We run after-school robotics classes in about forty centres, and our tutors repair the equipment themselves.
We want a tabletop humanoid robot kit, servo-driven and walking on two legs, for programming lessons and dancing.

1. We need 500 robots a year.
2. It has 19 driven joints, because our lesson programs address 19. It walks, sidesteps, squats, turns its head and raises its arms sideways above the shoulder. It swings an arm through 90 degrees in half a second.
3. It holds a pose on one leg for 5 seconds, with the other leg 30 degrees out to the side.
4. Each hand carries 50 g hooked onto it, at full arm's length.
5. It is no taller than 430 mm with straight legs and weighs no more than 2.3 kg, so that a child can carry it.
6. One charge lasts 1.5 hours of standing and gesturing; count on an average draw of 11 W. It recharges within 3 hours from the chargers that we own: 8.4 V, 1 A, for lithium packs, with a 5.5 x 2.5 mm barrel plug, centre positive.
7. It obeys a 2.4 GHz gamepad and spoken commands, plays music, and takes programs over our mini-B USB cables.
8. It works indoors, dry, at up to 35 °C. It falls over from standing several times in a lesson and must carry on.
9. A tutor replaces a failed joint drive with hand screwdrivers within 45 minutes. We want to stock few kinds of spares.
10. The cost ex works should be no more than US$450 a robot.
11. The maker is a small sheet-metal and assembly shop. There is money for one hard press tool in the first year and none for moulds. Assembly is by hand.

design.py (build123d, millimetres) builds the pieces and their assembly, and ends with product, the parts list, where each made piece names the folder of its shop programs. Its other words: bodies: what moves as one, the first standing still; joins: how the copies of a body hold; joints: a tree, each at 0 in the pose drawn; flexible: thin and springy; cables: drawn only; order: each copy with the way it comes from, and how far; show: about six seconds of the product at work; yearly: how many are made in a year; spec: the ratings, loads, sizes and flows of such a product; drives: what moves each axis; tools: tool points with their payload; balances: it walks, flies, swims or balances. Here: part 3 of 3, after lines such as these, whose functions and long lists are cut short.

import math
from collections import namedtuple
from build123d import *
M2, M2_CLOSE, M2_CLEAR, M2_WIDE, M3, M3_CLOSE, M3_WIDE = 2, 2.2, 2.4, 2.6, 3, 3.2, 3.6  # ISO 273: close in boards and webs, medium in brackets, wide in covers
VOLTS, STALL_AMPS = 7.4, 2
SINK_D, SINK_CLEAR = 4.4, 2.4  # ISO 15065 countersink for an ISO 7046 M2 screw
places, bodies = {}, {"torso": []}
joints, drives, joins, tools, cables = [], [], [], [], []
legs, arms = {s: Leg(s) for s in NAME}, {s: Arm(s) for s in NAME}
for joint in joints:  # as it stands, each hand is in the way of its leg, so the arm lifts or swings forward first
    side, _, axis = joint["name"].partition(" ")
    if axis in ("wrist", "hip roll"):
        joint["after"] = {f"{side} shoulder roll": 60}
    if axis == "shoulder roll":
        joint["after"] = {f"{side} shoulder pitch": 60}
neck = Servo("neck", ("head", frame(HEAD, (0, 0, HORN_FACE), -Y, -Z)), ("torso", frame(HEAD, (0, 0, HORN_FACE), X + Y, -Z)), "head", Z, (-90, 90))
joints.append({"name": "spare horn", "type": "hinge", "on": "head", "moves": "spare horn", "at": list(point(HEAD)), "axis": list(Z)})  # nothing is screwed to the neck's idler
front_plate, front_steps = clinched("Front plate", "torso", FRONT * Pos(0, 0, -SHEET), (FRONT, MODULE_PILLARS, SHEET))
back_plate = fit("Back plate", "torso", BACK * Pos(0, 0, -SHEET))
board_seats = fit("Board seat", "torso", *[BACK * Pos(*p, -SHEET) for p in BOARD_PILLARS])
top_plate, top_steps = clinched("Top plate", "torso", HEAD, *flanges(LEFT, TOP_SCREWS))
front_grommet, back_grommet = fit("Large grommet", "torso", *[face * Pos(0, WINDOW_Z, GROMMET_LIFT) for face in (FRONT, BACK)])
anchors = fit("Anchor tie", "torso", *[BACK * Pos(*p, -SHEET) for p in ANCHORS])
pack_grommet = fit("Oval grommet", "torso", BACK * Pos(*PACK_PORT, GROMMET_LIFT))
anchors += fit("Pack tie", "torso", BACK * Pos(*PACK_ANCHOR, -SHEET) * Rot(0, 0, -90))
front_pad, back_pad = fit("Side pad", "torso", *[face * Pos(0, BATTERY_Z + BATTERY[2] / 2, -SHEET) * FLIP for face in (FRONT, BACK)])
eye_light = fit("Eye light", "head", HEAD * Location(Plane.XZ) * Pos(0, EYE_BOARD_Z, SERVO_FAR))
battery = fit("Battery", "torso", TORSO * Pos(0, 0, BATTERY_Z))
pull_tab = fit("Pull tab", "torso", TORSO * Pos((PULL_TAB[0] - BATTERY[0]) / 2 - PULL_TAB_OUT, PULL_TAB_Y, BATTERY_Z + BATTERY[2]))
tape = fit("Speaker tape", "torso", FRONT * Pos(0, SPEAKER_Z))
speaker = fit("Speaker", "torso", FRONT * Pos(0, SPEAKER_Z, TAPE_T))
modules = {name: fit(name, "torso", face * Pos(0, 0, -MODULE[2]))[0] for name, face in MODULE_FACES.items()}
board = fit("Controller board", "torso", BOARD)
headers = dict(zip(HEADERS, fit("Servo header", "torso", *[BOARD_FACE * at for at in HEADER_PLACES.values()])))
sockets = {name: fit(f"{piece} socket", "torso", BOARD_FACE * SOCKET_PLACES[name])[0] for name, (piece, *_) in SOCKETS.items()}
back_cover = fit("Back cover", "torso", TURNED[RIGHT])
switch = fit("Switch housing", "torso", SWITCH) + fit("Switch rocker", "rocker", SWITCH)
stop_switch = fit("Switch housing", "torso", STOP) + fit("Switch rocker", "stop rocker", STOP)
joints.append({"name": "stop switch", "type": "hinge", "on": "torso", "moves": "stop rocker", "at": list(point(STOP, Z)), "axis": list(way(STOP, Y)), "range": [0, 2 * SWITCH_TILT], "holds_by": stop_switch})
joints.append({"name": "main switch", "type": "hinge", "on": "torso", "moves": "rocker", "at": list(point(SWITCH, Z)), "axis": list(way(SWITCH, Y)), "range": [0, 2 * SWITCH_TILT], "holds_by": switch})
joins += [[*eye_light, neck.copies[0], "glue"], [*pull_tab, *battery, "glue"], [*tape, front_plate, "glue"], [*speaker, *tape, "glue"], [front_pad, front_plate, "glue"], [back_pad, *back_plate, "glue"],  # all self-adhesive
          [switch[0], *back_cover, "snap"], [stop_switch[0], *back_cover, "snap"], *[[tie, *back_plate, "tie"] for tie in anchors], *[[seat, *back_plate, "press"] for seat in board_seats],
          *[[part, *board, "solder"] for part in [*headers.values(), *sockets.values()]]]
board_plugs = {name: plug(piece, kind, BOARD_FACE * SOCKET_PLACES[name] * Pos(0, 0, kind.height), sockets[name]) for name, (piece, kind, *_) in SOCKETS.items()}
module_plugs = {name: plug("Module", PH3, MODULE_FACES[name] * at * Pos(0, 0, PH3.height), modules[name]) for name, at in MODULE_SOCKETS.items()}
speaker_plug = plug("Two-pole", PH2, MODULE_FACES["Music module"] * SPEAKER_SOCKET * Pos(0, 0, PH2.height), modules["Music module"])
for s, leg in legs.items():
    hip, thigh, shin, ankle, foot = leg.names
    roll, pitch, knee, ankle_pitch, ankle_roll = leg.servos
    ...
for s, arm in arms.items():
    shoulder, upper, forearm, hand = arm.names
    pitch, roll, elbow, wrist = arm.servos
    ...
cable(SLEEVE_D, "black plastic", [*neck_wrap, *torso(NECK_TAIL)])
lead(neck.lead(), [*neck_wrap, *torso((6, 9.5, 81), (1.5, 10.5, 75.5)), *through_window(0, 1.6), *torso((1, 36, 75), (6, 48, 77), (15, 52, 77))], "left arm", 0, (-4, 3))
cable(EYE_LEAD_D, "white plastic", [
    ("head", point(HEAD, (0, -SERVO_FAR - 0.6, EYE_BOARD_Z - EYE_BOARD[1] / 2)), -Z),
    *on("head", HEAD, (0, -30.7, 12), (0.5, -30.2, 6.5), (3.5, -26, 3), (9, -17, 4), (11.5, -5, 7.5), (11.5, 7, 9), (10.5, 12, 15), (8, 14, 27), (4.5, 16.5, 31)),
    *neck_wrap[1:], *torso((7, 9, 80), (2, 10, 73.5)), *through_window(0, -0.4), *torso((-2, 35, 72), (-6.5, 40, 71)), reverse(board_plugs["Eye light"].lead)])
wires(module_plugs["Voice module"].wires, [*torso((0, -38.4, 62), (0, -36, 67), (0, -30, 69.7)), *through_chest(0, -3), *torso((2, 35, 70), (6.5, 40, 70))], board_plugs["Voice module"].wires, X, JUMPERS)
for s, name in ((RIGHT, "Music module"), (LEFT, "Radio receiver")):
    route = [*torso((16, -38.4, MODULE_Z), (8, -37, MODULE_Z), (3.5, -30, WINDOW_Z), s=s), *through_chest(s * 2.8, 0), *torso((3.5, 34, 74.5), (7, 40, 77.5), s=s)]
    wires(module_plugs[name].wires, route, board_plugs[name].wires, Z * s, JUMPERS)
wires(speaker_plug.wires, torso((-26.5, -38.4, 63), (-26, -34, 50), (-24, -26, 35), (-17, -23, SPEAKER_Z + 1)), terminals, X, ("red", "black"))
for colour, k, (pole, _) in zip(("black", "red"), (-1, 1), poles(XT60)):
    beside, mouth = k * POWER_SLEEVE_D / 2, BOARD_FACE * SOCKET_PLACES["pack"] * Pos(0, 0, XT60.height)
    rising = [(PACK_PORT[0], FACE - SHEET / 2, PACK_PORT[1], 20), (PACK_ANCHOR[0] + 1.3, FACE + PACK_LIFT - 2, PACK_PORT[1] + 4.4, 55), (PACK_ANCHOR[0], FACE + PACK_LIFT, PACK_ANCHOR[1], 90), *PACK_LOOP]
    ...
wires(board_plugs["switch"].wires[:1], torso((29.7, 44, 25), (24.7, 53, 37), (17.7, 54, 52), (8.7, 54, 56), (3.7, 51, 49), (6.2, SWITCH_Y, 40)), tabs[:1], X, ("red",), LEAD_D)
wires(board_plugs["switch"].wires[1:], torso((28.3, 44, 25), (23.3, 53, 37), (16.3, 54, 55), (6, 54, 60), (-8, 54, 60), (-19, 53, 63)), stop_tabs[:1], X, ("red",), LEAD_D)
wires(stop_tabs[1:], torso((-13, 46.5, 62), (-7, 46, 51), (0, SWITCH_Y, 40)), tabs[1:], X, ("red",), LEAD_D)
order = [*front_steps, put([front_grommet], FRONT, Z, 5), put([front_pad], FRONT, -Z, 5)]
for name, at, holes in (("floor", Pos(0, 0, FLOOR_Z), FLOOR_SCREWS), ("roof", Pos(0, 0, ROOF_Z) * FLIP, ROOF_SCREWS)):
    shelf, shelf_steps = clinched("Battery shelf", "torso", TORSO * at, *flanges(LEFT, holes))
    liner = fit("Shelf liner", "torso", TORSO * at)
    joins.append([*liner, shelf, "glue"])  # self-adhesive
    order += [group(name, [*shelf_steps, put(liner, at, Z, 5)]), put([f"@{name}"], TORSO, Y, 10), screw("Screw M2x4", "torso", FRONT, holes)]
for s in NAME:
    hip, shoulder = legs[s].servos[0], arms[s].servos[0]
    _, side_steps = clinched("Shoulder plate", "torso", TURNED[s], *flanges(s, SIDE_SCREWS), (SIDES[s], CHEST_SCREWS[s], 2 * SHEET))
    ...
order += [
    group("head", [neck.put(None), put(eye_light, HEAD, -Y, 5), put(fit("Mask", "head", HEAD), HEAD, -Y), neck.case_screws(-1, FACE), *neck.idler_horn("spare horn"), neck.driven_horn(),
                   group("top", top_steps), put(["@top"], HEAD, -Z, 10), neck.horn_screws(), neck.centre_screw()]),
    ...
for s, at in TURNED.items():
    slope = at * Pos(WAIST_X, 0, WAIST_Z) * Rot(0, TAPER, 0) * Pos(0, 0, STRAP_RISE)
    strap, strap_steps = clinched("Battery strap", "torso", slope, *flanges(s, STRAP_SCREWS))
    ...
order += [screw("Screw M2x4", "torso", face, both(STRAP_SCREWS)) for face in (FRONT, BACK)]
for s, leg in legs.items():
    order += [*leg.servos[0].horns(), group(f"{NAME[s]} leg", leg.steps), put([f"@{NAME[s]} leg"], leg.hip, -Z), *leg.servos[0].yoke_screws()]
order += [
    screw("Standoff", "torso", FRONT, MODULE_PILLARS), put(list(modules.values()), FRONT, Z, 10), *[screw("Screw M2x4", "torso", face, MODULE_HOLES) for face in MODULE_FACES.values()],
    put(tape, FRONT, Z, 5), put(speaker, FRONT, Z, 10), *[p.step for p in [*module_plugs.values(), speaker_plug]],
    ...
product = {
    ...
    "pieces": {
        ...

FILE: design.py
        **{f"Screw M2x{length}": {"bought": f"ISO7045 M2x{length}", "finish": "steel"} for length in (4, 5, 6)},  # every screw that runs in metal carries a dry locking patch
        "Nut M2": {"bought": "ISO4032 M2", "finish": "steel"},
        "Sole screw": {"bought": "countersunk cross-recess screw ISO 7046 M2 x 4, class 4.8", "material": "steel", "finish": "steel", "grams": 0.1,
                       "threads": [{"male": True, "d": M2, "pitch": 0.4, "from": [0, 0, (M2 - SINK_D) / 2], "to": [0, 0, -4]}]},
        "Horn centre screw": {"bought": "ISO7045 M3x6", "finish": "blackened steel"},  # set with medium threadlocker
        "Cover screw": {"bought": "ISO7045 M3x6", "finish": "steel"},
        "Idler screw": {"bought": "TAPPING 1.8x5", "finish": "steel"},
        "Idler centre screw": {"bought": "TAPPING 3x6", "finish": "blackened steel"},
    },
    "bodies": bodies,
    "joins": joins,
    "joints": joints,
    "drives": drives,
    "tools": tools,
    "balances": True,

    # Rails
    #   7.4 V   the 2S pack (55 A) through its own protection board, by two sleeved 3.5 mm leads (14 AWG) and its XT60 to J1; a 30 A blade fuse F1; MOSFETs Q2 and Q3 side by side (1.7 milliohm hot)
    #           12.5 A with every servo at its rated torque (0.3 W in the MOSFETs); 38 A with all stalled (2.5 W), for the 3 seconds until they switch themselves off
    #           The main switch and the stop, two rockers in series at J2, work the gates (0.7 mA), and each of them cuts all drives. With the XT60 pulled, nothing outside the pack and its plug is live.
    #   5 V     AMS1117-5.0 behind a resettable fuse of its own, 0.3 A: modules, eye light and buzzer
    #   3.3 V   AMS1117-3.3, 0.05 A: the STM32F103
    #   8.4 V   the kit's 1 A constant-current, constant-voltage mains charger at the barrel jack J3 in the back cover's underside; a resettable fuse F2; the Schottky diode D1 (0.35 W), which lets nothing back to J3
    #           It charges for 2.7 hours, to 8.3 V, through F1, the XT60 and the pack's protection board, which balances the cells and cuts off on a cell's overvoltage or on its thermistor.
    # Each servo has its own H-bridge and angle potentiometer, takes 0.66 A at its rated torque and 2 A stalled, and has one three-core lead (pulse, 7.4 V, ground) with a 3 A plug.
    # A blocked servo switches its own drive off after 3 seconds, whatever the pack's voltage, and also at 70 C.
    # Each channel's resettable fuse guards only against a shorted lead or bridge: it trips at 3.5 A and holds 2 A (1.6 A at 50 C), against 1.1 A in a hip on one leg.
    #   J5 1-5  right hip roll, hip pitch, knee, ankle pitch, ankle roll: the hip roll lead sleeved through a slot in the back plate, the others in the right leg's wrap
    #   J7 2-6  the same of the left leg, from ankle roll to hip roll
    #   J6 1-4  right shoulder pitch (by the grommet), then wrist, elbow and shoulder roll in the right arm's wrap
    #   J8 3-6  the same of the left arm, in reverse;  J8 1  neck, wrapped through a slot in the top plate
    # Keyed 5 V sockets: J10 music module (UART4 out; two wires from it to the speaker), J11 radio receiver (UART4 in), J12 voice module (UART5 in), J13 eye light
    # The pack's voltage is read through a divider, and the buzzer warns when it is low. The frame's only tie to ground is 1 megohm at one of the board's standoffs, so a lead that touches it shorts nothing. There are no brakes and no fans.
    "cables": cables,
    "order": order,
    "show": [
        {"move": {"neck": -45, "right shoulder pitch": 100, "left shoulder pitch": 108, "right elbow": -40, "left elbow": -40}, "seconds": 1},
        {"move": {"neck": 50, "right shoulder pitch": 26, "left shoulder pitch": 34, "right shoulder roll": 105, "left shoulder roll": 100, "right wrist": 45, "left wrist": 45}, "seconds": 1},
        {"move": {"neck": 0, "right shoulder roll": 45, "left shoulder roll": 45, "right wrist": -45, "left wrist": -45, "right hip pitch": 50, "right knee": 70, "right ankle pitch": 20}, "seconds": 1},
        {"move": {"right hip pitch": 0, "right knee": 0, "right ankle pitch": 0, "right hip roll": 20, "right ankle roll": 18, "right wrist": 40, "left wrist": 40}, "seconds": 0.8},
        {"move": {"right hip roll": 0, "right ankle roll": 0, "right elbow": 10, "left elbow": 10, "right wrist": 0, "left wrist": 0}, "seconds": 0.6},
        {"move": {"left hip pitch": 50, "left knee": 70, "left ankle pitch": 20, "left hip roll": 20, "left ankle roll": 18, "right shoulder pitch": 70}, "seconds": 0.9},
        {"move": {drive["joint"]: 0 for drive in drives}, "seconds": 0.9},
    ],
    # The loads are those of standing on one leg, the hip's with the other leg 30 degrees out: over the servos' rating and 55% of their stall torque at most. A walking hip bears 0.75 N m half the time (0.53 rms),
    # and the controller holds a pose on one leg for 10 seconds at most.
    "spec": {"grams": 2020, "volts": VOLTS, "watts": 11, "run_hours": 1.5,
             "loads": [{"joint": f"right {axis}", "newton_metres": load} for axis, load in (("hip roll", 0.91), ("knee", 0.65), ("ankle pitch", 0.65))]},
}
